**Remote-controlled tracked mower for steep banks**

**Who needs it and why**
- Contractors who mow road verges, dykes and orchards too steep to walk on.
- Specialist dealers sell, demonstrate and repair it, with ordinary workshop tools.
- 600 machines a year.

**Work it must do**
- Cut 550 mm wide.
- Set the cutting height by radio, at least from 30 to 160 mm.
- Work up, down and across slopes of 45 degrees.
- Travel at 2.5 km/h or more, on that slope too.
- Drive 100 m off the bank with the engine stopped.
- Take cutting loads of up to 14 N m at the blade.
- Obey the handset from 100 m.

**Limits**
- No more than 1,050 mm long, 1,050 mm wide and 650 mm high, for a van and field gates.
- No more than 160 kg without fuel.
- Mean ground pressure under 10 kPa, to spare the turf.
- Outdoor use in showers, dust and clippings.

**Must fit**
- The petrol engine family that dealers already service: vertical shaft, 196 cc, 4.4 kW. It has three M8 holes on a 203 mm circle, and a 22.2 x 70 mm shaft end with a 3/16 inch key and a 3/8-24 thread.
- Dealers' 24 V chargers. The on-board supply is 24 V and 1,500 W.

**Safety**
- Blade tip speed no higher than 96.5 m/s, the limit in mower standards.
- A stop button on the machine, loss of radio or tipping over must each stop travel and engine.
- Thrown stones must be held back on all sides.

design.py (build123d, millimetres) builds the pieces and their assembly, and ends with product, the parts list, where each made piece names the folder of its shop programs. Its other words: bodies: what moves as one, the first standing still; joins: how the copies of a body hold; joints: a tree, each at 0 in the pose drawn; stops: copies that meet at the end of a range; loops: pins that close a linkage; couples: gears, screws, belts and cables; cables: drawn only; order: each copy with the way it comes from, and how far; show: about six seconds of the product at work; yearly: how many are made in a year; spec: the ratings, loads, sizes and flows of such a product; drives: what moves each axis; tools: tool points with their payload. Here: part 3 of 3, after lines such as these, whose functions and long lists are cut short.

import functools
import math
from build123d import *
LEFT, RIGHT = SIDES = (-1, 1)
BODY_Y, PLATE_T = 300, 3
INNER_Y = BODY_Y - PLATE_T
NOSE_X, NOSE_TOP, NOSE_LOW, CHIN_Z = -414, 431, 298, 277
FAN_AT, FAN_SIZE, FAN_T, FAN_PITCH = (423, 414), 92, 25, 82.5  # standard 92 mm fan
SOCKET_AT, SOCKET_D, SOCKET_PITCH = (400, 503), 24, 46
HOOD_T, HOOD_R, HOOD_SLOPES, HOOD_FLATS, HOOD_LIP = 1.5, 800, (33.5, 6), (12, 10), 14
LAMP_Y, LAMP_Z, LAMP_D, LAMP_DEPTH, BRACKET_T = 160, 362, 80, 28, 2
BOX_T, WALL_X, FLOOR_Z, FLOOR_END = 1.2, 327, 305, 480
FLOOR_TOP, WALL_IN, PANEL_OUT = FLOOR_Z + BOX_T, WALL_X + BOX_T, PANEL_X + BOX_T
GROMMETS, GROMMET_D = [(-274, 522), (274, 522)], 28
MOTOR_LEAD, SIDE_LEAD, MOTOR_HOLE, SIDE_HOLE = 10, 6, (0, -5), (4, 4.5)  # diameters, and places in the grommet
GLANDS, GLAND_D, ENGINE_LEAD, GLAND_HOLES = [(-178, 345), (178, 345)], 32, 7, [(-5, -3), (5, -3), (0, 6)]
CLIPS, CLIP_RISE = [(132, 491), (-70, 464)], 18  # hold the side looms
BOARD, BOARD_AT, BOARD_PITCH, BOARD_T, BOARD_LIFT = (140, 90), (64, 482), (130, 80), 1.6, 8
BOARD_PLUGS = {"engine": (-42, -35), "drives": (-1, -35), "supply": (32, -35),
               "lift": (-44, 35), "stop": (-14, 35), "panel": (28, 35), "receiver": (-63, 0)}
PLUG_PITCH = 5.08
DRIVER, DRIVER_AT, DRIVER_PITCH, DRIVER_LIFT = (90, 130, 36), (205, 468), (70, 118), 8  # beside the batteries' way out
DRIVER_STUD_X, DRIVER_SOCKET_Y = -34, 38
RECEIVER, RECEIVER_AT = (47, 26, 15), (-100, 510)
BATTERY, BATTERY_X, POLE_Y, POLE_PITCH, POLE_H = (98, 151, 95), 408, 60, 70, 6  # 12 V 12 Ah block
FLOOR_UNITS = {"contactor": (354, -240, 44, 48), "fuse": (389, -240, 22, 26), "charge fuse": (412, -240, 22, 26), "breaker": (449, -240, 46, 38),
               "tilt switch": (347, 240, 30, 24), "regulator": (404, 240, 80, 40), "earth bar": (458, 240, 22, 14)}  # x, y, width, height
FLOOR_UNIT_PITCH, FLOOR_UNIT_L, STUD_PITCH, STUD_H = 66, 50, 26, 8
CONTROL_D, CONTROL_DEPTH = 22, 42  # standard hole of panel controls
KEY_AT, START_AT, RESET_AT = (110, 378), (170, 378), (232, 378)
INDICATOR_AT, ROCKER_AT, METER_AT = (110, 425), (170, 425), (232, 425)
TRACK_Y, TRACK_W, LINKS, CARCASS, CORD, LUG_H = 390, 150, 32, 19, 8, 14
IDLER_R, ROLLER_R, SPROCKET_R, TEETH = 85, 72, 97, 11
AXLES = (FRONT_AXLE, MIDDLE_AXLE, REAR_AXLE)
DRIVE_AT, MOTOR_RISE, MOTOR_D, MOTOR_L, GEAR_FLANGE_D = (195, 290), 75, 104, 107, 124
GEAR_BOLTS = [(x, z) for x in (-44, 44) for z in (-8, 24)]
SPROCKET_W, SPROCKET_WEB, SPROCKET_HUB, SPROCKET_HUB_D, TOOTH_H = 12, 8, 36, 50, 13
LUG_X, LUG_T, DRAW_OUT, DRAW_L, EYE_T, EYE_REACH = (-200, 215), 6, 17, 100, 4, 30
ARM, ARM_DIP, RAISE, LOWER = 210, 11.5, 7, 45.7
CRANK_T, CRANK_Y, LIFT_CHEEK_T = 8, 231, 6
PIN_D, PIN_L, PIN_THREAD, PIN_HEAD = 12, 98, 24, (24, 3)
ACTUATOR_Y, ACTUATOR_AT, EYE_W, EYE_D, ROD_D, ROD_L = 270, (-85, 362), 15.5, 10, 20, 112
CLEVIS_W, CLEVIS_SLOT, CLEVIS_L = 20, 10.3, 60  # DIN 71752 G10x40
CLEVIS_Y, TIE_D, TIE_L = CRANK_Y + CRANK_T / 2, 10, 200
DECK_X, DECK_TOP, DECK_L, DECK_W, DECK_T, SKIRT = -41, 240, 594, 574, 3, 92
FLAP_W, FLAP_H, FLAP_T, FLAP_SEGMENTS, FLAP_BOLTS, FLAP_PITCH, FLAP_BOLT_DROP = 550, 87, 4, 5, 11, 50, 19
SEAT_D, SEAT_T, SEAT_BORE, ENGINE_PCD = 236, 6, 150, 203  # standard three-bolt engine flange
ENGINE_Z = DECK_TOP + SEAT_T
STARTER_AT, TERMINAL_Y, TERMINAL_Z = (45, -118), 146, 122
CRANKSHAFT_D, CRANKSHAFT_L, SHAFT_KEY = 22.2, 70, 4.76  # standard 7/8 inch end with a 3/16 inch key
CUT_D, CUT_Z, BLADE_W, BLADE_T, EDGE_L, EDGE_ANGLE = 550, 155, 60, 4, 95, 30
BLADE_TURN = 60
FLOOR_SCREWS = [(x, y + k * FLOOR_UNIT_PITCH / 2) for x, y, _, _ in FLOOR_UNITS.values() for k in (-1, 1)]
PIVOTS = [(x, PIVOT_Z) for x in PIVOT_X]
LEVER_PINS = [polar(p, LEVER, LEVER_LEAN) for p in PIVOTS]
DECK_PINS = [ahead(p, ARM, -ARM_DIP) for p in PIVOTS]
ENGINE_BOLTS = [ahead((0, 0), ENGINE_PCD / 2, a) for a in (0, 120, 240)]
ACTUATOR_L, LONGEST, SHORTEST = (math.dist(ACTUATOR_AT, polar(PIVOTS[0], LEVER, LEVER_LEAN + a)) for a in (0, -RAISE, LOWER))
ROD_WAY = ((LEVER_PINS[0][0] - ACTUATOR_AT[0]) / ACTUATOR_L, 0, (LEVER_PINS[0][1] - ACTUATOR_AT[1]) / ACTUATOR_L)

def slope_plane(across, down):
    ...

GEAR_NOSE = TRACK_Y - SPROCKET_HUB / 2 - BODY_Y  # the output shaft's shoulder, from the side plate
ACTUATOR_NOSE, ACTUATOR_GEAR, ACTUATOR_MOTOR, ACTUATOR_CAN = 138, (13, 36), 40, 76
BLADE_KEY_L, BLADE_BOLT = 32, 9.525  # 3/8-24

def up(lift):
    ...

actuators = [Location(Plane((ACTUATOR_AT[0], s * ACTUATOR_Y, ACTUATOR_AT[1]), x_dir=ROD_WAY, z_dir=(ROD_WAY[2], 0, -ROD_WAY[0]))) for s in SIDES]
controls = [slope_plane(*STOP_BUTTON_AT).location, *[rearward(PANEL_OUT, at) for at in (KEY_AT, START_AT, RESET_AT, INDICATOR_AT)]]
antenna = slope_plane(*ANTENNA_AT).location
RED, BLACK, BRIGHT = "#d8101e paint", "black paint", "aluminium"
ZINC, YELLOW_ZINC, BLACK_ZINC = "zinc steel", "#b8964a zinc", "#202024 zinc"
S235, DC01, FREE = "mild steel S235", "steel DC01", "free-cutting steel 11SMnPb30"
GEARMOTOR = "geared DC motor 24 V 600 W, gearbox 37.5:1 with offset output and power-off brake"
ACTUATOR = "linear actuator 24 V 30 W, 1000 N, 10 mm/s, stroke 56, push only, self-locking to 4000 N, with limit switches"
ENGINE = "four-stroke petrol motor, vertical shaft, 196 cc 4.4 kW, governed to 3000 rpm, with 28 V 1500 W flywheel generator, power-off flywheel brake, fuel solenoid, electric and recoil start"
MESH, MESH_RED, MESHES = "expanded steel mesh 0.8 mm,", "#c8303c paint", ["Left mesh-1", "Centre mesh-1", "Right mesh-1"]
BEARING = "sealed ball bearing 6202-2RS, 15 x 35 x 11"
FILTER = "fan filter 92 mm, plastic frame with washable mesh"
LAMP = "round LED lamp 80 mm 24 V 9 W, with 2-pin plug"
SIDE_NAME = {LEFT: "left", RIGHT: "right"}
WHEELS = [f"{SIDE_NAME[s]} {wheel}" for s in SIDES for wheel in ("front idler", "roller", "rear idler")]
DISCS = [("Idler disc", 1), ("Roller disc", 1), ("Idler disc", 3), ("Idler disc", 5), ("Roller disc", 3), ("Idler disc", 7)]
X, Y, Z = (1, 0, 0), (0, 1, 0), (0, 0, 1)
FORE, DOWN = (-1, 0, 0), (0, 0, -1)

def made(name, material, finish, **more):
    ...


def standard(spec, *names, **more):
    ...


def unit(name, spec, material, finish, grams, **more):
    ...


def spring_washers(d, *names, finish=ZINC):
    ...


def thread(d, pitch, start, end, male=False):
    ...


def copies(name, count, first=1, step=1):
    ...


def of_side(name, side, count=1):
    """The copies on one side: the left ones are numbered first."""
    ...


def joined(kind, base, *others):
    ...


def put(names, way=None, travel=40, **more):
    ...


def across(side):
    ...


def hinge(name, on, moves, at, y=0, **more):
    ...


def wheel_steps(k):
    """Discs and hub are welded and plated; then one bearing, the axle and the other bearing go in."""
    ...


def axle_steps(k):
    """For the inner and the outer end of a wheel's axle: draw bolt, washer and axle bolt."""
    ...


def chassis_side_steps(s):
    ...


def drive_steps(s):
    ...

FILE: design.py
def crank_steps():
    bushes = lambda n, s: [put(f"Crank bush-{2 * n - 1}", across(-s), 25), put([f"Crank bush-{2 * n}", f"Tip bush-{n}"], across(s), 25),
                           put(f"Pivot sleeve-{n}", across(s), 66), put(f"Crank shim-{2 * n - 1}", across(-s), 10), put(f"Crank shim-{2 * n}", across(s), 10)]
    front, steps = [put("Bridge tube-1")], []
    for s, n in zip(SIDES, (1, 3)):
        inner, outer = of_side("Lift cheek", s, 2)
        front += [put(inner, across(s), 40), put(f"Crank hub-{n}", across(s), 60), put(outer, across(s), 20), put(f"Crank-{n}", across(-s), 20)]
        steps += [{"group": f"{SIDE_NAME[s]} rear crank", "steps": [put(f"Crank hub-{n + 1}"), put(f"Crank-{n + 1}", across(-s), 20), *bushes(n + 1, s)]},
                  put(f"@{SIDE_NAME[s]} rear crank", DOWN, 200), *actuator_steps(s)]
    steps += [{"group": "front crank", "steps": front + bushes(1, LEFT) + bushes(3, RIGHT)}, put("@front crank", path=[[-20, 0, 0], [-12, 0, 30], [0, 0, 270]])]
    for s in SIDES:
        (first, second), nuts = of_side("Clevis", s, 2), of_side("Tie nut", s, 2)
        steps += [put(of_side("Pivot pin", s, 2), across(s), PIN_L + 3), put(of_side("Pivot washer", s, 2), across(-s), 25), put(of_side("Pivot nut", s, 2), across(-s), 25),
                  put(of_side("Rod pin", s), across(s), 40), put(of_side("Rod clip", s), Z, 15),
                  {"group": f"{SIDE_NAME[s]} tie rod", "steps": [put(of_side("Tie rod", s)), put(nuts[0], FORE), put(first, FORE), put(nuts[1], X), put(second, X)]},
                  put(f"@{SIDE_NAME[s]} tie rod", Z, 25), put(of_side("Clevis pin", s, 2), across(-s), 26), put(of_side("Clevis clip", s, 2), Z, 15)]
    return steps


def actuator_steps(s):
    parts = [n for part in ("case", "nose", "motor", "cap", "rod") for n in of_side(f"Actuator {part}", s)]
    return [put(of_side("Actuator post", s), across(-s), 15), put(of_side("Post bolt", s), across(s), 15),
            put(parts, path=[[0, -s * 23, 0], [0, 0, 80]]), put(of_side("Post clip", s), DOWN, 15)]


def cable(d, *corners, finish="black rubber", radius=None):
    """A cable with rounded corners; a fourth value at a corner names the moving body that it is fixed to."""
    points, bodies = [Vector(*tuple(c)[:3]) for c in corners], [(*c, "chassis")[3] for c in corners]
    ways, through = [(b - a).normalized() for a, b in zip(points, points[1:])], []
    for k in range(1, len(ways)):
        room = min((points[k] - points[n]).length * (0.9 if n in (0, len(ways)) else 0.48) for n in (k - 1, k + 1))
        reach = min((radius or 4 * d) * math.tan(math.radians(ways[k - 1].get_angle(ways[k])) / 2), room)
        through += [(bodies[k], points[k] - ways[k - 1] * reach, ways[k - 1]), (bodies[k], points[k] + ways[k] * reach, ways[k])]
    through = [(bodies[0], points[0], ways[0]), *through, (bodies[-1], points[-1], ways[-1])]
    return {"d": d, "finish": finish, "through": [[body, list(at), list(way)] for body, at, way in through]}


def shifted(corners, by):
    return [(*(Vector(*tuple(c)[:3]) + by), *tuple(c)[3:]) for c in corners]


def twin(apart, *corners):
    """A red and a black 1 mm2 wire side by side."""
    return [cable(2.5, *shifted(corners, Vector(apart) * k * PLUG_PITCH / 2), finish=finish) for k, finish in ((-1, PLUS), (1, "black rubber"))]

def pole(side, way):
    """A battery's terminal; way 1 is the rear one."""
    return BATTERY_X + way * POLE_PITCH / 2, side * (BATTERY[1] / 2 + POLE_Y), FLOOR_TOP + BATTERY[2] + POLE_H


def stud(unit, way, rise=0):
    """A terminal of a unit on the box's floor, or a point above it; way 1 is the right one."""
    x, y, _, high = FLOOR_UNITS[unit]
    return x, y + way * STUD_PITCH / 2, FLOOR_TOP + high + STUD_H + rise


def link(d, start, end, rise, finish):
    """An arch from one terminal, as (unit, way), to another."""
    top = max(stud(*start)[2], stud(*end)[2]) + rise
    return cable(d, stud(*start), (*stud(*start)[:2], top), (*stud(*end)[:2], top), stud(*end), finish=finish)


def plug(name, reach=20, pin=0):
    """From a plug of the relay board, so many poles off its middle, out over the board's edge."""
    x, y = BOARD_PLUGS[name]
    return [(WALL_IN + BOARD_LIFT + BOARD_T + 4, BOARD_AT[0] + x + pin * PLUG_PITCH, BOARD_AT[1] + y + math.copysign(k, y)) for k in (7, 7 + reach)]


def driver_port(rise, reach):
    return [(WALL_IN + DRIVER_LIFT + DRIVER[2] + STUD_H + k, DRIVER_AT[0] + DRIVER_STUD_X, DRIVER_AT[1] + rise) for k in (0, reach)]


def driver_end(way, along, reach):
    """From a signal socket in the controller's upper (1) or lower (-1) end."""
    return [(WALL_IN + DRIVER_LIFT + DRIVER[2] / 2, DRIVER_AT[0] + along, DRIVER_AT[1] + way * (DRIVER[1] / 2 - 13 + k)) for k in (0, reach)]


def terminal(at, way, reach=16, depth=CONTROL_DEPTH - 8, half=10):
    """From the upper (1) or lower (-1) terminals of a control on the rear panel."""
    return [(PANEL_OUT - depth, at[0], at[1] + way * (half + k)) for k in (0, reach)]


def rocker(reach, across=0):
    return [(PANEL_OUT - 17 - k, ROCKER_AT[0] + across, ROCKER_AT[1]) for k in (0, reach)]


def below(control, depth, reach):
    return [(control * up(-depth - k)).position for k in (0, reach)]


def through_wall(at, hole, inside=35, outside=22):
    return [(WALL_X + x, at[0] + hole[0], at[1] + hole[1]) for x in (inside, -outside)]


def clipped(s, k, rise):
    """Straight through a clip on the side plate."""
    return [(CLIPS[k][0] + x, s * (INNER_Y - CLIP_RISE), CLIPS[k][1] + rise) for x in (14, -14)]


def engine_lead(s, n, start, finish="black rubber"):
    # From hole n of its gland the lead hangs free, with slack for the deck's whole drop, and stays under the pull handle; its points only give the loop's shape
    (across, rise), y, x, z = GLAND_HOLES[n], GLANDS[s == RIGHT][0], DECK_X + STARTER_AT[0], ENGINE_Z + TERMINAL_Z
    loop = [(175, y, 420, "deck"), (90, y, 420, "deck"), (90, y, 288, "deck"), (x, y, 288, "deck"), (x, y, z, "deck")]
    return cable(ENGINE_LEAD, *start, *through_wall(GLANDS[s == RIGHT], GLAND_HOLES[n], 52, 52 - rise), *shifted(loop[:3], (rise, across, rise)),
                 *shifted(loop[3:], (across, s * 3, rise)), (x + across, s * TERMINAL_Y, z + rise, "deck"), finish=finish, radius=36)


def side_leads(s):
    """Motor, actuator and lamp leads through the upper grommet and along the side plate."""
    grommet, name, cap, lamp = GROMMETS[s == RIGHT], SIDE_NAME[s], s * (BODY_Y - MOTOR_L + 9), NOSE_X + HOOD_T + LAMP_DEPTH
    gearbox = (actuators[s == RIGHT] * Pos(ACTUATOR_GEAR[0] + 16, 0, ACTUATOR_MOTOR + 19)).position
    to_left = lambda y, z: [(482, y, z), (482, -175, z)] * (s == LEFT)  # behind the batteries
    return [
        cable(MOTOR_LEAD, *driver_port(-s * DRIVER_SOCKET_Y, 52), *to_left(165, 462), *through_wall(grommet, MOTOR_HOLE, 76), (262, s * 277, 494), (200, s * 270, 484),
              (DRIVE_AT[0], cap, DRIVE_AT[1] + MOTOR_RISE + MOTOR_D / 2), radius=45),
        cable(SIDE_LEAD, *plug("lift", 24, s), (350, s * 190, 550), (380, s * 240, 545), *through_wall(grommet, (s * SIDE_HOLE[0], SIDE_HOLE[1])), (250, s * 281, 503),
              *clipped(s, 0, -3), clipped(s, 1, -3)[0], (gearbox.X, gearbox.Y, CLIPS[1][1] - 3, f"{name} actuator"), (*gearbox, f"{name} actuator"), radius=40),
        cable(SIDE_LEAD, *rocker(29, s * 2), *to_left(90, 450), (410, s * 225, 528), *through_wall(grommet, (-s * SIDE_HOLE[0], SIDE_HOLE[1]), 45), (250, s * 274, 509),
              *clipped(s, 0, 3), *clipped(s, 1, 3), (-150, s * 274, 460), (-190, s * 250, 426), (-225, s * 205, 375), (-300, s * 190, 350),
              (lamp + 26, s * LAMP_Y, LAMP_Z - 18), (lamp, s * LAMP_Y, LAMP_Z - 18), radius=40)]


def to_panel(pin, *end):
    """Two wires from the board's panel plug, round the batteries' way out."""
    return twin((0, 0.7, 0.7), *plug("panel", 22 + pin, pin), (348, 162, 546 + pin), (400, 162, 540 + pin), *end)


def travel(left, right):
    """Joint angles after the tracks have run so far forward."""
    return {f"{SIDE_NAME[s]} {wheel}": -math.degrees(run / (r + CORD)) for s, run in zip(SIDES, (left, right)) for wheel, r in (("drive", SPROCKET_R), ("roller", ROLLER_R))}


def lift(length):
    return {f"{SIDE_NAME[s]} lift": length - ACTUATOR_L for s in SIDES}


PLUS = "red rubber"
RECEIVER_ENDS = [(WALL_IN + RECEIVER[2] / 2, RECEIVER_AT[0] + s * RECEIVER[0] / 2, RECEIVER_AT[1]) for s in SIDES]
HEADER = (WALL_IN + BOARD_LIFT + BOARD_T + 8, BOARD_AT[0] + BOARD_PLUGS["receiver"][0], BOARD_AT[1] + BOARD_PLUGS["receiver"][1])
SLOPE_OUT = tuple(slope_plane(0, 0).z_dir)
SLOPE_IN = tuple(-v for v in SLOPE_OUT)
BLADE_KEYWAY = (math.cos(math.radians(BLADE_TURN)), math.sin(math.radians(BLADE_TURN)), 0)
FLOOR_PARTS = ["Contactor-1", "Fuse holder-1", "Charge fuse-1", "Breaker-1", "Tilt switch-1", "Regulator-1", "Earth bar-1"]
ENGINE_PARTS = ["Engine block-1", "Engine cowl-1", "Silencer-1", "Crankshaft-1"]
CONTROL_THREAD = [thread(CONTROL_D, 1.5, [0, 0, 0], [0, 0, -16], male=True)]

product = {
    "name": "Radio-controlled tracked slope mower",
    "yearly": 600,
    "pieces": {
        **made("Left side plate", S235, RED), **made("Right side plate", S235, RED), **made("Side rail", S235, RED),
        **made("Front bar", S235, RED), **made("Rear tube", S235, RED),
        **made("Left track beam", S235, RED), **made("Right track beam", S235, RED), **made("Inner leg", S235, RED),
        **made("Gusset", S235, RED), **made("Rear gusset", S235, RED), **made("Beam web", S235, RED), **made("Draw lug", S235, RED),
        **made("Box tub", DC01, RED), **made("Battery stop", S235, RED), **made("Box lid", DC01, RED), **made("Rear panel", DC01, RED),
        **made("Gear plate", DC01, ZINC), **made("Battery strap", DC01, ZINC), **made("Seal ledge", DC01, RED),
        **made("Relay board", "FR4", "green plastic"),
        **made("Hood", DC01, RED), **made("Lamp bracket", DC01, RED), **made("Hood cheek", S235, RED),
        **made("Wheel hub", S235, ZINC), **made("Idler disc", DC01, ZINC), **made("Roller disc", DC01, ZINC),
        **made("Axle", "steel C45", ZINC), **made("Axle spacer", FREE, ZINC), **made("Draw eye", S235, BLACK_ZINC),
        **made("Sprocket", "ductile iron", BLACK), **made("End washer", "steel C45", ZINC),
        **made("Crank", S235, BLACK), **made("Crank hub", S235, BLACK), **made("Lift cheek", S235, BLACK), **made("Bridge tube", S235, BLACK),
        **made("Pivot sleeve", FREE, ZINC), **made("Pivot pin", "steel C45", YELLOW_ZINC),
        **made("Actuator post", "steel C45", ZINC),
        **made("Deck", S235, BLACK), **made("Engine seat", S235, BLACK), **made("Deck lug", S235, BLACK), **made("Deck baffle", S235, BLACK),
        **made("Flap", "rubber NR", "black rubber"), **made("Flap strip", DC01, BLACK),
        **made("Blade boss", "steel C45", ZINC),
        **made("Blade", "alloy steel 42CrMo4", BLACK),
        **unit("Left mesh", f"{MESH} 200 x 350, left", DC01, MESH_RED, 170), **unit("Right mesh", f"{MESH} 200 x 350, right", DC01, MESH_RED, 170),
        **unit("Centre mesh", f"{MESH} 135 x 245", DC01, MESH_RED, 80),
        **unit("Track", "rubber track 150 x 60 x 32 with steel cores and cords", "rubber NR", "black rubber", 8000),
        **unit("Gear case", GEARMOTOR, "aluminium A380", BRIGHT, 1900, threads=[thread(8, 1.25, [*at, 0], [*at, 20]) for at in GEAR_BOLTS]),
        **unit("Motor can", GEARMOTOR, S235, "#25272b paint", 3300), **unit("Motor cap", GEARMOTOR, "aluminium A380", BRIGHT, 500),
        **unit("Gear shaft", GEARMOTOR, "steel C45", "steel", 600,
               threads=[thread(10, 1.5, [0, 0, GEAR_NOSE + SPROCKET_HUB - 1], [0, 0, GEAR_NOSE + SPROCKET_HUB - 25])]),
        **unit("Actuator case", ACTUATOR, "aluminium 6063-T6", BRIGHT, 450), **unit("Actuator nose", ACTUATOR, "PA6", "black plastic", 20),
        **unit("Actuator motor", ACTUATOR, S235, "#4a5058 paint", 350), **unit("Actuator cap", ACTUATOR, "zinc", BRIGHT, 40),
        **unit("Actuator rod", ACTUATOR, "aluminium 6063-T6", BRIGHT, 110),
        **unit("Engine block", ENGINE, "aluminium A380", "#55565a paint", 12700, threads=[thread(8, 1.25, [*at, 0], [*at, 16]) for at in ENGINE_BOLTS]),
        **unit("Engine cowl", ENGINE, "PA6", "black plastic", 2000), **unit("Silencer", ENGINE, DC01, BLACK, 700),
        **unit("Crankshaft", ENGINE, "steel C45", "steel", 400, threads=[thread(BLADE_BOLT, 1.058, [0, 0, -CRANKSHAFT_L], [0, 0, 30 - CRANKSHAFT_L])]),
        **unit("Centre bolt", "hexagon bolt 3/8-24 x 1 1/2, grade 8", "bolt steel 23MnB4", ZINC, 30, threads=[thread(BLADE_BOLT, 1.058, [0, 0, 0], [0, 0, -38], male=True)]),
        **unit("Blade key", "parallel key 3/16 x 1 1/4", "steel C45", "steel", 6), **unit("Sprocket key", "parallel key DIN 6885 8 x 7 x 28", "steel C45", "steel", 12),
        **unit("Lamp housing", LAMP, "aluminium A380", BLACK, 130,
               threads=[thread(6, 1, [0, 0, -HOOD_T - LAMP_DEPTH], [0, 0, 12 - HOOD_T - LAMP_DEPTH])]),
        **unit("Lamp reflector", LAMP, "PC", "chrome", 20), **unit("Lamp lens", LAMP, "PC", "clear", 25),
        **unit("Crank bush", "flanged polymer plain bearing 20 x 23 x 21.5", "PA6", "dark grey plastic", 4),
        **unit("Tip bush", "flanged polymer plain bearing 10 x 12 x 9", "PA6", "dark grey plastic", 0.5),
        **unit("Crank shim", "shim ring DIN 988 20 x 28 x 2", "spring steel", ZINC, 4.7),
        **unit("Clevis", "clevis DIN 71752 G10x40", FREE, YELLOW_ZINC, 116, threads=[thread(TIE_D, 1.5, [CLEVIS_L, 0, 0], [40, 0, 0])]),
        **unit("Clevis pin", "grooved clevis pin 10 x 23.5", FREE, YELLOW_ZINC, 17), **unit("Rod pin", "grooved clevis pin 10 x 33", FREE, BLACK_ZINC, 22),
        **unit("Shoulder screw", "shoulder screw ISO 7379 10 x 12, M8", "bolt steel 23MnB4", ZINC, 24, threads=[thread(8, 1.25, [0, 0, 0], [0, 0, -13], male=True)]),
        **unit("Battery", "sealed lead-acid traction battery 12 V 12 Ah, screw terminals with boots", "ABS", "black plastic", 3600),
        **unit("Strap liner", "self-adhesive EPDM foam tape 25 x 4.5", "foam", "black foam", 7),
        **unit("Stop liner", "self-adhesive EPDM foam tape 12 x 3, 250 long", "foam", "black foam", 1.5),
        **unit("Lid seal", "self-adhesive EPDM foam tape 12 x 3, 330 long", "foam", "black foam", 2),
        **unit("Filter frame", FILTER, "ABS", "black plastic", 10), **unit("Filter mesh", FILTER, "PA6", "black plastic", 3),
        **unit("Charge fuse", "fuse holder with 70 A strip fuse, 32 V", "PA6-GF30 V0", "black plastic", 45),
        **unit("Tilt switch", "damped tip-over switch 24 V 10 A, opens at 50 degrees in any direction", "PA6-GF30 V0", "black plastic", 60),
        **unit("Earth bar", "insulated bus bar 150 A with two M8 studs", "brass", "brass", 90),
        **unit("Fuse holder", "fuse holder with 15 A blade fuse, 32 V", "PA6-GF30 V0", "black plastic", 35),
        **unit("Track controller", "two-channel brushed motor controller 24 V 2 x 60 A with servo-pulse and enable inputs, start ramp, and separately fed brake outputs", "aluminium 6063-T6", BRIGHT, 420),
        **unit("Contactor", "DC contactor 24 V coil, 150 A", "PA6-GF30 V0", "black plastic", 220),
        **unit("Breaker", "thermal circuit breaker 48 V 80 A", "PA6-GF30 V0", "black plastic", 130),
        **unit("Regulator", "three-phase series MOSFET rectifier and charge regulator 28 V 54 A, finned, rests 10 s below a set engine speed unless the battery is under a set voltage", "aluminium A380", BRIGHT, 330),
        **unit("Receiver", "2.4 GHz radio receiver, 8 channels, 5 V, with failsafe", "ABS", "black plastic", 15),
        **unit("Antenna", "2.4 GHz panel antenna", "ABS", "black plastic", 12, threads=[thread(8, 0.75, [0, 0, 0], [0, 0, -12], male=True)]),
        **unit("Fan", "fan 92 x 25, 24 V 3 W", "PBT-GF30", "black plastic", 100),
        **unit("Charge socket", "charging socket 24 V 10 A with cap", "PA6", "black plastic", 25),
        **unit("Stop button", "emergency stop switch 22 mm, 1 NC, 24 V 10 A", "PA6", "red plastic", 60, threads=CONTROL_THREAD),
        **unit("Key switch", "key switch 22 mm, 24 V 10 A", "PA6", "chrome", 55, threads=CONTROL_THREAD),
        **unit("Start button", "push button switch 22 mm, 24 V 6 A", "PA6", "green plastic", 40, threads=CONTROL_THREAD),
        **unit("Reset button", "push button switch 22 mm, 24 V 6 A, blue", "PA6", "blue plastic", 40, threads=CONTROL_THREAD),
        **unit("Indicator", "indicator lamp 22 mm, 24 V 0.5 W", "PC", "green plastic", 25, threads=CONTROL_THREAD),
        **unit("Control nut", "panel nut M22 x 1.5", "PA6", "black plastic", 3, threads=[thread(CONTROL_D, 1.5, [0, 0, 0], [0, 0, 5])]),
        **unit("Voltmeter", "snap-in panel voltmeter 24 V 0.2 W", "ABS", "black plastic", 20),
        **unit("Grommet", "three-hole grommet 28 for 1.2 mm sheet", "rubber EPDM", "black rubber", 5),
        **unit("Gland", "cable gland M32 with insert for three 7 mm leads", "PA6", "black plastic", 22, threads=[thread(GLAND_D, 1.5, [0, 0, 0], [0, 0, -12], male=True)]),
        **unit("Gland nut", "gland nut M32 x 1.5", "PA6", "black plastic", 4, threads=[thread(GLAND_D, 1.5, [0, 0, 0], [0, 0, 6])]),
        **unit("Loom clip", "self-adhesive cable clip for looms to 15 mm", "PA6", "black plastic", 2),
        **spring_washers(10, "Axle washer", "End lock washer", finish=YELLOW_ZINC), **spring_washers(8, "Gear washer", "Engine washer", "Blade washer"),
        **spring_washers(6, "Hood washer", "Lamp washer", "Strap washer", finish=YELLOW_ZINC),
        **unit("Lamp switch", "snap-in rocker switch 21 x 15, two poles, 24 V 6 A", "PA6", "black plastic", 5),
        **standard("ISO4035 M8x0.75", "Antenna nut"),
        **unit("Bearing outer ring", BEARING, "bearing steel 100Cr6", "steel", 30), **unit("Bearing inner ring", BEARING, "bearing steel 100Cr6", "steel", 15),
        **standard("CLINCH M5", "Wall nut", "Lip nut", "Floor nut", "Plate nut"), **standard("CLINCH M6", "Strap nut", "Hood nut"), **standard("CLINCH M4", "Side nut"),
        **standard(f"STANDOFF M3x{BOARD_LIFT}", "Board standoff"), **standard("STANDOFF M4x8", "Controller standoff"),
        **standard(f"ROD M10x{DRAW_L}", "Draw rod", finish=BLACK_ZINC), **standard(f"ROD M{TIE_D}x{TIE_L}", "Tie rod", finish=YELLOW_ZINC),
        **standard("ISO4017 M10x25", "Axle bolt", "Sprocket bolt", finish=YELLOW_ZINC),
        **standard("ISO4017 M8x16", "Blade bolt"), **standard("ISO4017 M8x25", "Gear bolt", "Engine bolt"),
        **standard("ISO4017 M6x16", "Hood bolt", finish=YELLOW_ZINC), **standard("ISO4017 M6x20", "Flap bolt", finish=YELLOW_ZINC),
        # The post bolts and the pan screws in clinch nuts and standoffs carry a thread-locking patch
        **standard("ISO4017 M6x12", "Lamp bolt", "Strap bolt", "Post bolt"),
        **standard("ISO7045 M5x8", "Lid screw", "Panel screw", "Floor screw", "Plate screw"), **standard("ISO7045 M3x8", "Board screw"),
        **standard("ISO7045 M4x10", "Controller screw", "Side screw"), **standard("ISO7045 M4x35", "Fan screw"),
        **standard("ISO4032 M10", "Draw nut", finish=BLACK_ZINC), **standard("ISO4032 M10", "Tie nut"),
        **standard("ISO7040 M12", "Pivot nut"), **standard("ISO4035 M8", "Shoulder nut"), **standard("ISO7040 M6", "Flap nut"),
        **standard("ISO10511 M4", "Fan nut"), **standard("DIN6799 8", "Clevis clip", "Post clip", "Rod clip"),
        **standard("ISO7089 M12", "Pivot washer"), **standard("ISO7089 M10", "Draw washer"),
        **standard("ISO7089 M6", "Flap washer", finish=YELLOW_ZINC),
    },
    "bodies": {
        "chassis": ["Left side plate-1"],
        **{f"{SIDE_NAME[s]} sprocket": [n for part in ("Gear shaft", "Sprocket key", "Sprocket", "End washer", "End lock washer", "Sprocket bolt") for n in of_side(part, s)] for s in SIDES},
        **{wheel: [f"Wheel hub-{k + 1}", *copies(DISCS[k][0], 2, DISCS[k][1]), *copies("Bearing outer ring", 2, 2 * k + 1)] for k, wheel in enumerate(WHEELS)},
        "front crank": ["Bridge tube-1", *copies("Crank", 2, 1, 2), *copies("Crank hub", 2, 1, 2), *copies("Lift cheek", 4), *copies("Crank bush", 2), *copies("Crank bush", 2, 5),
                        *copies("Tip bush", 2, 1, 2), *copies("Rod pin", 2), *copies("Rod clip", 2)],
        **{f"{SIDE_NAME[s]} rear crank": [f"Crank-{n}", f"Crank hub-{n}", f"Tip bush-{n}", *copies("Crank bush", 2, 2 * n - 1)] for s, n in zip(SIDES, (2, 4))},
        **{f"{SIDE_NAME[s]} tie rod": [*of_side("Tie rod", s), *[n for part in ("Clevis", "Tie nut", "Clevis pin", "Clevis clip") for n in of_side(part, s, 2)]] for s in SIDES},
        **{f"{SIDE_NAME[s]} actuator": [n for part in ("case", "nose", "motor", "cap") for n in of_side(f"Actuator {part}", s)] for s in SIDES},
        **{f"{SIDE_NAME[s]} rod": of_side("Actuator rod", s) for s in SIDES},
        "deck": ["Deck-1", "Engine seat-1", *[n for part in ("Deck baffle", "Deck lug", "Shoulder screw", "Shoulder nut") for n in copies(part, 4)],
                 "Flap-1", "Flap strip-1", *[n for part in ("washer", "bolt", "nut") for n in copies(f"Flap {part}", FLAP_BOLTS)],
                 *ENGINE_PARTS[:3], *copies("Engine washer", 3), *copies("Engine bolt", 3)],
        "blade": ["Crankshaft-1", "Blade key-1", "Blade boss-1", "Blade-1", "End washer-3", "End lock washer-3", "Centre bolt-1", *copies("Blade washer", 2), *copies("Blade bolt", 2)],
    },
    "joins": [  # MIG welds, but for the mesh and the lamp brackets, which are spot welded
        *[j for s in SIDES for plate, beam in [(f"{SIDE_NAME[s].capitalize()} side plate-1", f"{SIDE_NAME[s].capitalize()} track beam-1")] for j in [
            *joined("weld", plate, beam, *of_side("Side rail", s), *of_side("Gusset", s), *of_side("Rear gusset", s, 2), *of_side("Seal ledge", s), "Box tub-1"),
            *joined("weld", beam, *of_side("Inner leg", s), *of_side("Gusset", s), *of_side("Rear gusset", s, 2), *of_side("Beam web", s), *of_side("Draw lug", s, 4)[1::2]),
            *joined("weld", *of_side("Inner leg", s), *of_side("Beam web", s), *of_side("Draw lug", s, 4)[0::2]),
            *joined("weld", *of_side("Side rail", s), "Front bar-1", "Rear tube-1")]],
        *joined("weld", "Box tub-1", *copies("Battery stop", 2)),
        *joined("press", "Box tub-1", *copies("Wall nut", 3), *copies("Lip nut", 3), *copies("Floor nut", len(FLOOR_SCREWS)), *copies("Strap nut", 2)),
        *joined("press", "Left side plate-1", *copies("Side nut", 6)), *[j for s in SIDES for j in joined("press", *of_side("Hood cheek", s), *of_side("Hood nut", s, 5))],
        *joined("press", "Rear panel-1", *copies("Lip nut", 3, 4)),
        *joined("press", "Gear plate-1", *copies("Plate nut", 4), *copies("Board standoff", 4), *copies("Controller standoff", 4)),
        *joined("snap", "Box tub-1", *copies("Grommet", 2)), *joined("snap", "Rear panel-1", "Lamp switch-1", "Voltmeter-1"),
        ["Receiver-1", "Box tub-1", "glue"],  # by foam tape, which isn't drawn
        ["Strap liner-1", "Battery strap-1", "glue"],
        *[[f"{tape}-{n}", f"{base}-{n}", "glue"] for tape, base in (("Stop liner", "Battery stop"), ("Lid seal", "Seal ledge")) for n in (1, 2)],
        *[j for s in SIDES for j in joined("glue", f"{SIDE_NAME[s].capitalize()} side plate-1", *of_side("Loom clip", s, 2))],
        *joined("weld", "Hood-1", *copies("Hood cheek", 2), *copies("Lamp bracket", 2), *MESHES),
        *[j for k, (disc, n) in enumerate(DISCS) for j in [*joined("weld", f"Wheel hub-{k + 1}", *copies(disc, 2, n)), [*copies(disc, 2, n), "weld"],
                                                         *joined("press", f"Wheel hub-{k + 1}", *copies("Bearing outer ring", 2, 2 * k + 1))]],
        *[[f"Draw rod-{n}", f"Draw eye-{n}", "weld"] for n in range(1, 9)],
        *[j for n in range(1, 5) for j in [[f"Crank-{n}", f"Crank hub-{n}", "weld"], [f"Tip bush-{n}", f"Crank-{n}", "press"],
                                              *joined("press", f"Crank hub-{n}", *copies("Crank bush", 2, 2 * n - 1))]],
        *[j for s, hub in zip(SIDES, copies("Crank hub", 2, 1, 2)) for cheek in of_side("Lift cheek", s, 2) for j in joined("weld", cheek, hub, "Bridge tube-1")],
        *[[f"Clevis clip-{n}", f"Clevis pin-{n}", "snap"] for n in range(1, 5)],
        *[[f"{clip}-{n}", f"{pin}-{n}", "snap"] for clip, pin in (("Post clip", "Actuator post"), ("Rod clip", "Rod pin")) for n in (1, 2)],
        *joined("weld", "Deck-1", "Engine seat-1", *copies("Deck lug", 4), *copies("Deck baffle", 4)),
    ],
    "joints": [
        *[hinge(f"{SIDE_NAME[s]} drive", "chassis", f"{SIDE_NAME[s]} sprocket", DRIVE_AT, s * TRACK_Y) for s in SIDES],
        # The idlers' axles also slide in their slots, 54 mm at the front and 42 at the rear, but are bolted fast in use
        *[hinge(wheel, "chassis", wheel, AXLES[k % 3], SIDES[k // 3] * TRACK_Y) for k, wheel in enumerate(WHEELS)],
        hinge("front crank", "chassis", "front crank", PIVOTS[0], -CRANK_Y, range=[-RAISE, LOWER]),
        hinge("deck", "front crank", "deck", DECK_PINS[0], -CRANK_Y, range=[-LOWER, RAISE]),
        *[j for s in SIDES for name in [SIDE_NAME[s]] for j in [
            hinge(f"{name} rear crank", "chassis", f"{name} rear crank", PIVOTS[1], s * CRANK_Y, range=[-RAISE, LOWER]),
            hinge(f"{name} tie rod", "front crank", f"{name} tie rod", LEVER_PINS[0], s * CLEVIS_Y, range=[-LOWER, RAISE]),
            hinge(f"{name} actuator", "chassis", f"{name} actuator", ACTUATOR_AT, s * ACTUATOR_Y, range=[-8, 0.5]),
            {"name": f"{name} lift", "type": "slide", "on": f"{name} actuator", "moves": f"{name} rod", "at": [LEVER_PINS[0][0], s * ACTUATOR_Y, LEVER_PINS[0][1]],
             "axis": ROD_WAY, "range": [SHORTEST - ACTUATOR_L, LONGEST - ACTUATOR_L]}]],
        {"name": "blade", "type": "hinge", "on": "deck", "moves": "blade", "at": [DECK_X, 0, ENGINE_Z], "axis": DOWN},
    ],
    "stops": [{"joint": f"{SIDE_NAME[s]} lift", "at": end - ACTUATOR_L, "between": of_side("Actuator rod", s) + of_side("Actuator case", s)}
              for s in SIDES for end in (SHORTEST, LONGEST)],
    "loops": [{"between": pair, "at": [at[0], s * y, at[1]], "axis": Y} for s in SIDES for name in [SIDE_NAME[s]] for pair, at, y in [
        ([f"{name} rod", "front crank"], LEVER_PINS[0], ACTUATOR_Y), ([f"{name} tie rod", f"{name} rear crank"], LEVER_PINS[1], CLEVIS_Y),
        (["deck", f"{name} rear crank"], DECK_PINS[1], CRANK_Y)]],
    "couples": [{"follows": wheel, "drive": f"{SIDE_NAME[s]} drive", "between": [f"{DISCS[k][0]}-{DISCS[k][1]}", *of_side("Sprocket", s)], "belt": of_side("Track", s)[0]}
                for k, wheel in enumerate(WHEELS) for s in [SIDES[k // 3]] if "idler" in wheel],
    "drives": [
        # 1.9 N m at 3000 rpm x 37.5 x 0.85; the peak is the controller's 60 A. Climbing 45 degrees takes 57 N m a side.
        *[{"joint": f"{SIDE_NAME[s]} drive", "by": of_side("Gear case", s) + of_side("Gear shaft", s), "rated": 60, "peak": 115, "speed": 480, "brake": True} for s in SIDES],
        # The deck takes 520 N a side. What holds it is the self-locking screw, not a brake; pushed from below or ahead it floats, as the rods leave their nuts
        *[{"joint": f"{SIDE_NAME[s]} lift", "by": of_side("Actuator case", s) + of_side("Actuator rod", s), "rated": 1000, "peak": 1500, "speed": 10, "brake": True} for s in SIDES],
        {"joint": "blade", "by": ["Engine block-1", "Crankshaft-1"], "rated": 12, "peak": 14, "speed": 18000},
    ],
    "tools": [{"on": "Blade-1", "at": [DECK_X, 0, CUT_Z], "payload_kg": 0}],
    "order": [
        {"group": "tub", "steps": [put("Box tub-1"), put(copies("Wall nut", 3), X, 10), put(copies("Lip nut", 3), FORE, 10),
                                   put(copies("Floor nut", len(FLOOR_SCREWS)) + copies("Strap nut", 2), DOWN, 10), put(copies("Battery stop", 2), Z, 10)]},
        chassis_side_steps(LEFT), chassis_side_steps(RIGHT),
        put("@left side"), put(["Front bar-1", "Rear tube-1"], Y), put("@tub", Y), put("@right side", Y),
        *[step for k in range(6) for step in wheel_steps(k) + axle_steps(k)],
        *drive_steps(LEFT), *drive_steps(RIGHT), *crank_steps(),
        {"group": "deck", "steps": [
            put("Deck-1"), put(["Engine seat-1", *copies("Deck lug", 4)], Z, 10), put(copies("Deck baffle", 4), DOWN, 100),
            put("Flap-1", FORE, 10), put("Flap strip-1", FORE, 10), put(copies("Flap washer", FLAP_BOLTS), FORE, 10), put(copies("Flap bolt", FLAP_BOLTS), FORE, 25),
            put(copies("Flap nut", FLAP_BOLTS), X, 10),
            put(ENGINE_PARTS, Z, 100), put(copies("Engine washer", 3), DOWN, 10), put(copies("Engine bolt", 3), DOWN, 30),
            put("Blade key-1", BLADE_KEYWAY, 10), put("Blade boss-1", DOWN, 60), put("Blade-1", DOWN, 30), put(copies("Blade washer", 2), DOWN, 10),
            put(copies("Blade bolt", 2), DOWN, 20), put("End washer-3", DOWN, 10), put("End lock washer-3", DOWN, 10), put("Centre bolt-1", DOWN, 40)]},
        put("@deck", DOWN, 400),
        *[step for s in SIDES for step in [put(of_side("Shoulder screw", s, 2), across(-s), 30), put(of_side("Shoulder nut", s, 2), across(s), 12)]],
        put(copies("Track", 2), in_place="wound"),  # an endless band, levered over the wheels while the idlers are slack
        put(FLOOR_PARTS, Z, 60), put(copies("Floor screw", len(FLOOR_SCREWS)), Z, 15),
        put(copies("Grommet", 2) + copies("Gland", 2), FORE, 15), put(copies("Gland nut", 2), X, 12),
        *[put(of_side("Loom clip", s, 2), across(-s), 10) for s in SIDES],
        put(["Filter frame-1", "Filter mesh-1"], across(LEFT), 10), put("Charge socket-1", across(LEFT), 30), put(copies("Side screw", 6), across(LEFT), 15),
        put("Fan-1", path=[[0, -20, 0], [0, 0, 200]]), put(copies("Fan screw", 4), Y, 40), put(copies("Fan nut", 4), across(LEFT), 10),
        {"group": "gear plate", "steps": [
            put("Gear plate-1"), put(copies("Plate nut", 4), X, 10), put(copies("Board standoff", 4) + copies("Controller standoff", 4), FORE, 15),
            put(["Relay board-1", "Track controller-1"], X, 10), put(copies("Board screw", 4) + copies("Controller screw", 4), X, 15)]},
        {"put": ["@gear plate"], "path": [[8, 0, 0], [0, -16, 0], [0, 0, 160]]}, put(copies("Plate screw", 4), FORE, 12), put("Receiver-1", X, 20),
        put("Stop liner-1", X, 10), put("Stop liner-2", FORE, 10),
        *[put(battery, Z, 270) for battery in copies("Battery", 2)], put(copies("Lid seal", 2), SLOPE_OUT, 10),
        {"group": "strap", "steps": [put("Battery strap-1"), put("Strap liner-1", DOWN, 100)]}, put("@strap", Z, 270),
        put(copies("Strap washer", 2), Z, 10), put(copies("Strap bolt", 2), Z, 15),
        {"group": "panel", "steps": [put("Rear panel-1"), put(copies("Lip nut", 3, 4), FORE, 10),
                                     put(["Key switch-1", "Start button-1", "Reset button-1", "Indicator-1", "Lamp switch-1", "Voltmeter-1"], X, 50),
                                     put(copies("Control nut", 4, 2), FORE, 45)]},
        put("@panel", X, 50), put(copies("Panel screw", 3), X, 12),
        {"group": "lid", "steps": [put("Box lid-1"), put(["Stop button-1", "Antenna-1"], SLOPE_OUT, 50), put(["Control nut-1", "Antenna nut-1"], SLOPE_IN, 45)]},
        put("@lid", Z, 130), put(copies("Lid screw", 3), FORE, 12), put(copies("Panel screw", 3, 4), X, 12),
        *[{"group": f"{SIDE_NAME[s]} cheek", "steps": [put(of_side("Hood cheek", s)), put(of_side("Hood nut", s, 5), across(-s), 10)]} for s in SIDES],
        {"group": "hood", "steps": [
            put("Hood-1"), put(MESHES, DOWN, 20), put(copies("Lamp bracket", 2), X, 10), put("@left cheek", across(LEFT), 10), put("@right cheek", Y, 10),
            *[put([n for part in ("housing", "reflector", "lens") for n in of_side(f"Lamp {part}", s)], FORE, 40) for s in SIDES],
            put(copies("Lamp washer", 2), X, 10), put(copies("Lamp bolt", 2), X, 15)]},
        put("@hood", Z, 280),
        *[step for s in SIDES for step in [put(of_side("Hood washer", s, 5), across(s), 5), put(of_side("Hood bolt", s, 5), across(s), 15)]],
    ],
    # Rails
    #   24 V battery: two blocks in series. The generator (28 V 54 A) charges them through the regulator and a 70 A fuse. Every return ends on the earth bar.
    #   24 V power, 80 A: behind the breaker, which cuts batteries and generator alike; the contactor passes it to the track controller and the starter.
    #   24 V fused, 15 A: the fuse holder behind the breaker. It feeds the key switch, and takes the charger's current from the socket.
    #   24 V control, 7.5 A: key switch, fuse and surge diode on the relay board. It feeds the lamps (through their switch), fan, indicator and voltmeter.
    #   24 V safe: the control rail behind the stop button, the tilt switch and relay K6, which holds itself; once it has dropped, only the reset button closes it.
    #   24 V live, 6 A: the safe rail behind K4, which the processor closes while the radio link stands. It feeds the contactor's coil, the controller's
    #     enable input and brake supply, the lift relays, and K5, which lifts the ignition off earth and feeds the fuel solenoid, the flywheel brake
    #     and the starter relay. The handset can open K5 alone, to stop engine and blade while the tracks drive on.
    #   5 V, 0.5 A: converter on the relay board, for its processor and the receiver.
    # Loads and inputs
    #   Track motors (32 A, 60 A peak) and their brakes: one channel and brake output of the track controller each, by a 4-core cable, 2 x 6 + 2 x 0.75 mm2.
    #   Actuators (1.3 A each, limit switches inside): reversing relays K1 and K2, by a 2-core cable each.
    #   Generator (44 A a phase): three 10 mm2 leads to the regulator. Starter: a 10 mm2 lead from the contactor, and one to the earth bar.
    #   Starter solenoid (relay K3 from the radio, or the start button), fuel solenoid with flywheel brake, and ignition: a 4-core cable from the board's engine plug.
    #   Stop button, tilt, key, breaker or loss of the radio link: the live rail drops. The brakes close, whatever the motors generate; the contactor opens,
    #     the ignition is earthed and the fuel is shut. A pulled plug or a broken engine lead shuts the fuel too.
    #   Receiver: servo pulses to the relay board and the track controller. Lamps, voltmeter, fan, indicator, start and reset buttons: the board's panel plug.
    # Cables are drawn without their plugs and lugs; the right lamp's lead has a glass-fibre sleeve where it passes the silencer
    "cables": [
        cable(7, pole(LEFT, -1), *shifted([pole(LEFT, -1)], (0, 45, 5)), *shifted([pole(RIGHT, -1)], (0, -45, 5)), pole(RIGHT, -1)),
        cable(7, pole(LEFT, 1), stud("breaker", 1, 72), stud("breaker", 1), finish=PLUS),
        cable(7, pole(RIGHT, 1), stud("earth bar", -1, 96), stud("earth bar", -1)),
        link(7, ("breaker", -1), ("contactor", -1), 38, PLUS), link(5, ("breaker", -1), ("fuse", -1), 22, PLUS),
        link(6, ("charge fuse", 1), ("breaker", 1), 22, PLUS), link(6, ("regulator", 1), ("earth bar", 1), 20, "black rubber"),
        cable(6, stud("regulator", -1), stud("regulator", -1, 32), (480, 170, 345), (480, -170, 345), (425, -205, 386), stud("charge fuse", -1, 46), stud("charge fuse", -1),
              finish=PLUS),
        cable(7, stud("contactor", 1), stud("contactor", 1, 32), (346, -170, 394), (346, 200, 394), (415, 200, 394), *driver_port(-STUD_PITCH / 2, 35)[::-1], finish=PLUS),
        cable(7, *driver_port(STUD_PITCH / 2, 60), stud("earth bar", -1, 90), stud("earth bar", -1)),
        *[engine_lead(RIGHT, n, [(x, FLOOR_UNITS["regulator"][1] - FLOOR_UNIT_L / 2, FLOOR_TOP + 17)]) for n, x in enumerate((388, 379, 370))],
        engine_lead(LEFT, 0, [stud("contactor", 1), stud("contactor", 1, 32), (385, -190, 394)], PLUS),
        engine_lead(LEFT, 1, [stud("earth bar", 1), stud("earth bar", 1, 26), (492, 215, 354), (492, -173, 342)]),
        engine_lead(LEFT, 2, [*plug("engine", 32), (340, -160, 408), (379, -178, 405)]),
        *side_leads(LEFT), *side_leads(RIGHT),
        cable(3, stud("fuse", 1), stud("fuse", 1, 28), (470, -165, 355), *terminal(KEY_AT, -1)[::-1], finish=PLUS),
        cable(3, *terminal(KEY_AT, 1, 12), (470, 162, 400), (352, 162, 386), *plug("supply", 45, -0.5)[::-1], finish=PLUS),
        cable(3, *plug("supply", 55, 0.5), (350, 166, 380), stud("earth bar", 1, 50), stud("earth bar", 1)),
        *twin(Y, *plug("stop", 22, -0.5), (385, 40, 548), *below(controls[0], CONTROL_DEPTH, 25)[::-1]),
        *[cable(2.5, *plug("stop", 28, pin), (340, 262, 555), (340, 258, 400), stud("tilt switch", way, 30), stud("tilt switch", way), finish=finish)
          for pin, way, finish in ((0, -1, PLUS), (1, 1, "black rubber"))],
        *twin((0.7, 0.7, 0), *plug("drives", 56, -2), (337, -180, 384), (340, -240, 384), (340, -240, stud("contactor", 0, -STUD_H)[2])),
        cable(5, *plug("drives", 50, 1), *driver_end(-1, -10, 30)[::-1]),
        *to_panel(-3, (470, 162, 480), *terminal(INDICATOR_AT, 1, 30)[::-1]), *to_panel(-3, (445, 162, 470), *rocker(30)[::-1]),
        *to_panel(-1, (455, 215, 485), *terminal(METER_AT, 1, 30, 14, 13)[::-1]), *to_panel(-1, (455, 235, 475), (461, 250, 445), (461, INNER_Y - FAN_T, 440)),
        *to_panel(1, (465, 185, 470), (468, 205, 420), *terminal(RESET_AT, 1)[::-1]), *to_panel(3, (455, 158, 470), (462, 158, 415), *terminal(START_AT, 1, 14)[::-1]),
        *[cable(3, (SOCKET_AT[0] + 4 * k, 24 - BODY_Y, SOCKET_AT[1]), (SOCKET_AT[0] + 4 * k, -240, SOCKET_AT[1]), *end, finish=finish) for k, end, finish in [
            (-1, [stud("fuse", 1, 70), stud("fuse", 1)], PLUS), (1, [(470, -170, 400), (484, -120, 358), (484, 200, 358), stud("earth bar", 1, 22), stud("earth bar", 1)], "black rubber")]],
        cable(3, RECEIVER_ENDS[1], *shifted([RECEIVER_ENDS[1]], (0, 20, 0)), *shifted([HEADER], (11, -40, 0)), *shifted([HEADER], (11, 0, 0)), HEADER),
        cable(3, *shifted([RECEIVER_ENDS[1]], (0, 0, 8)), (336, -55, 518), (340, -45, 543), (350, 100, 558), *driver_end(1, 0, 36)[::-1]),
        cable(2, RECEIVER_ENDS[0], (336, -165, 510), *below(antenna, 12, 20)[::-1]),
    ],
    "show": [
        {"light": True, "seconds": 0.4},
        {"move": {**lift(SHORTEST + 8), "blade": 720}, "seconds": 1.4},
        {"move": {**travel(600, 600), "blade": 2520}, "seconds": 1.8, "steady": True},
        {"move": {**travel(900, 300), "blade": 3600}, "seconds": 1.1, "steady": True},
        {"move": {**lift(LONGEST), "blade": 4320}, "seconds": 1.4},
    ],
    # With the deck at its highest it tips at 59 degrees sideways, 48 nose down and just over 45 nose up, but fuelled at 44.5; with the cut at 50 mm, at 62, 50 and 50.
    # The controller's ramp holds starts to 0.3 m/s2, which costs 1.3 degrees.
    "spec": {"size": [920, 930, 580], "grams": 137000, "volts": 24, "watts": 1500, "mates": [["Engine seat-1", f"PCD {ENGINE_PCD}"]],
             "loads": [{"joint": "left drive", "newton_metres": 60}, {"joint": "blade", "newton_metres": 14}]},
}
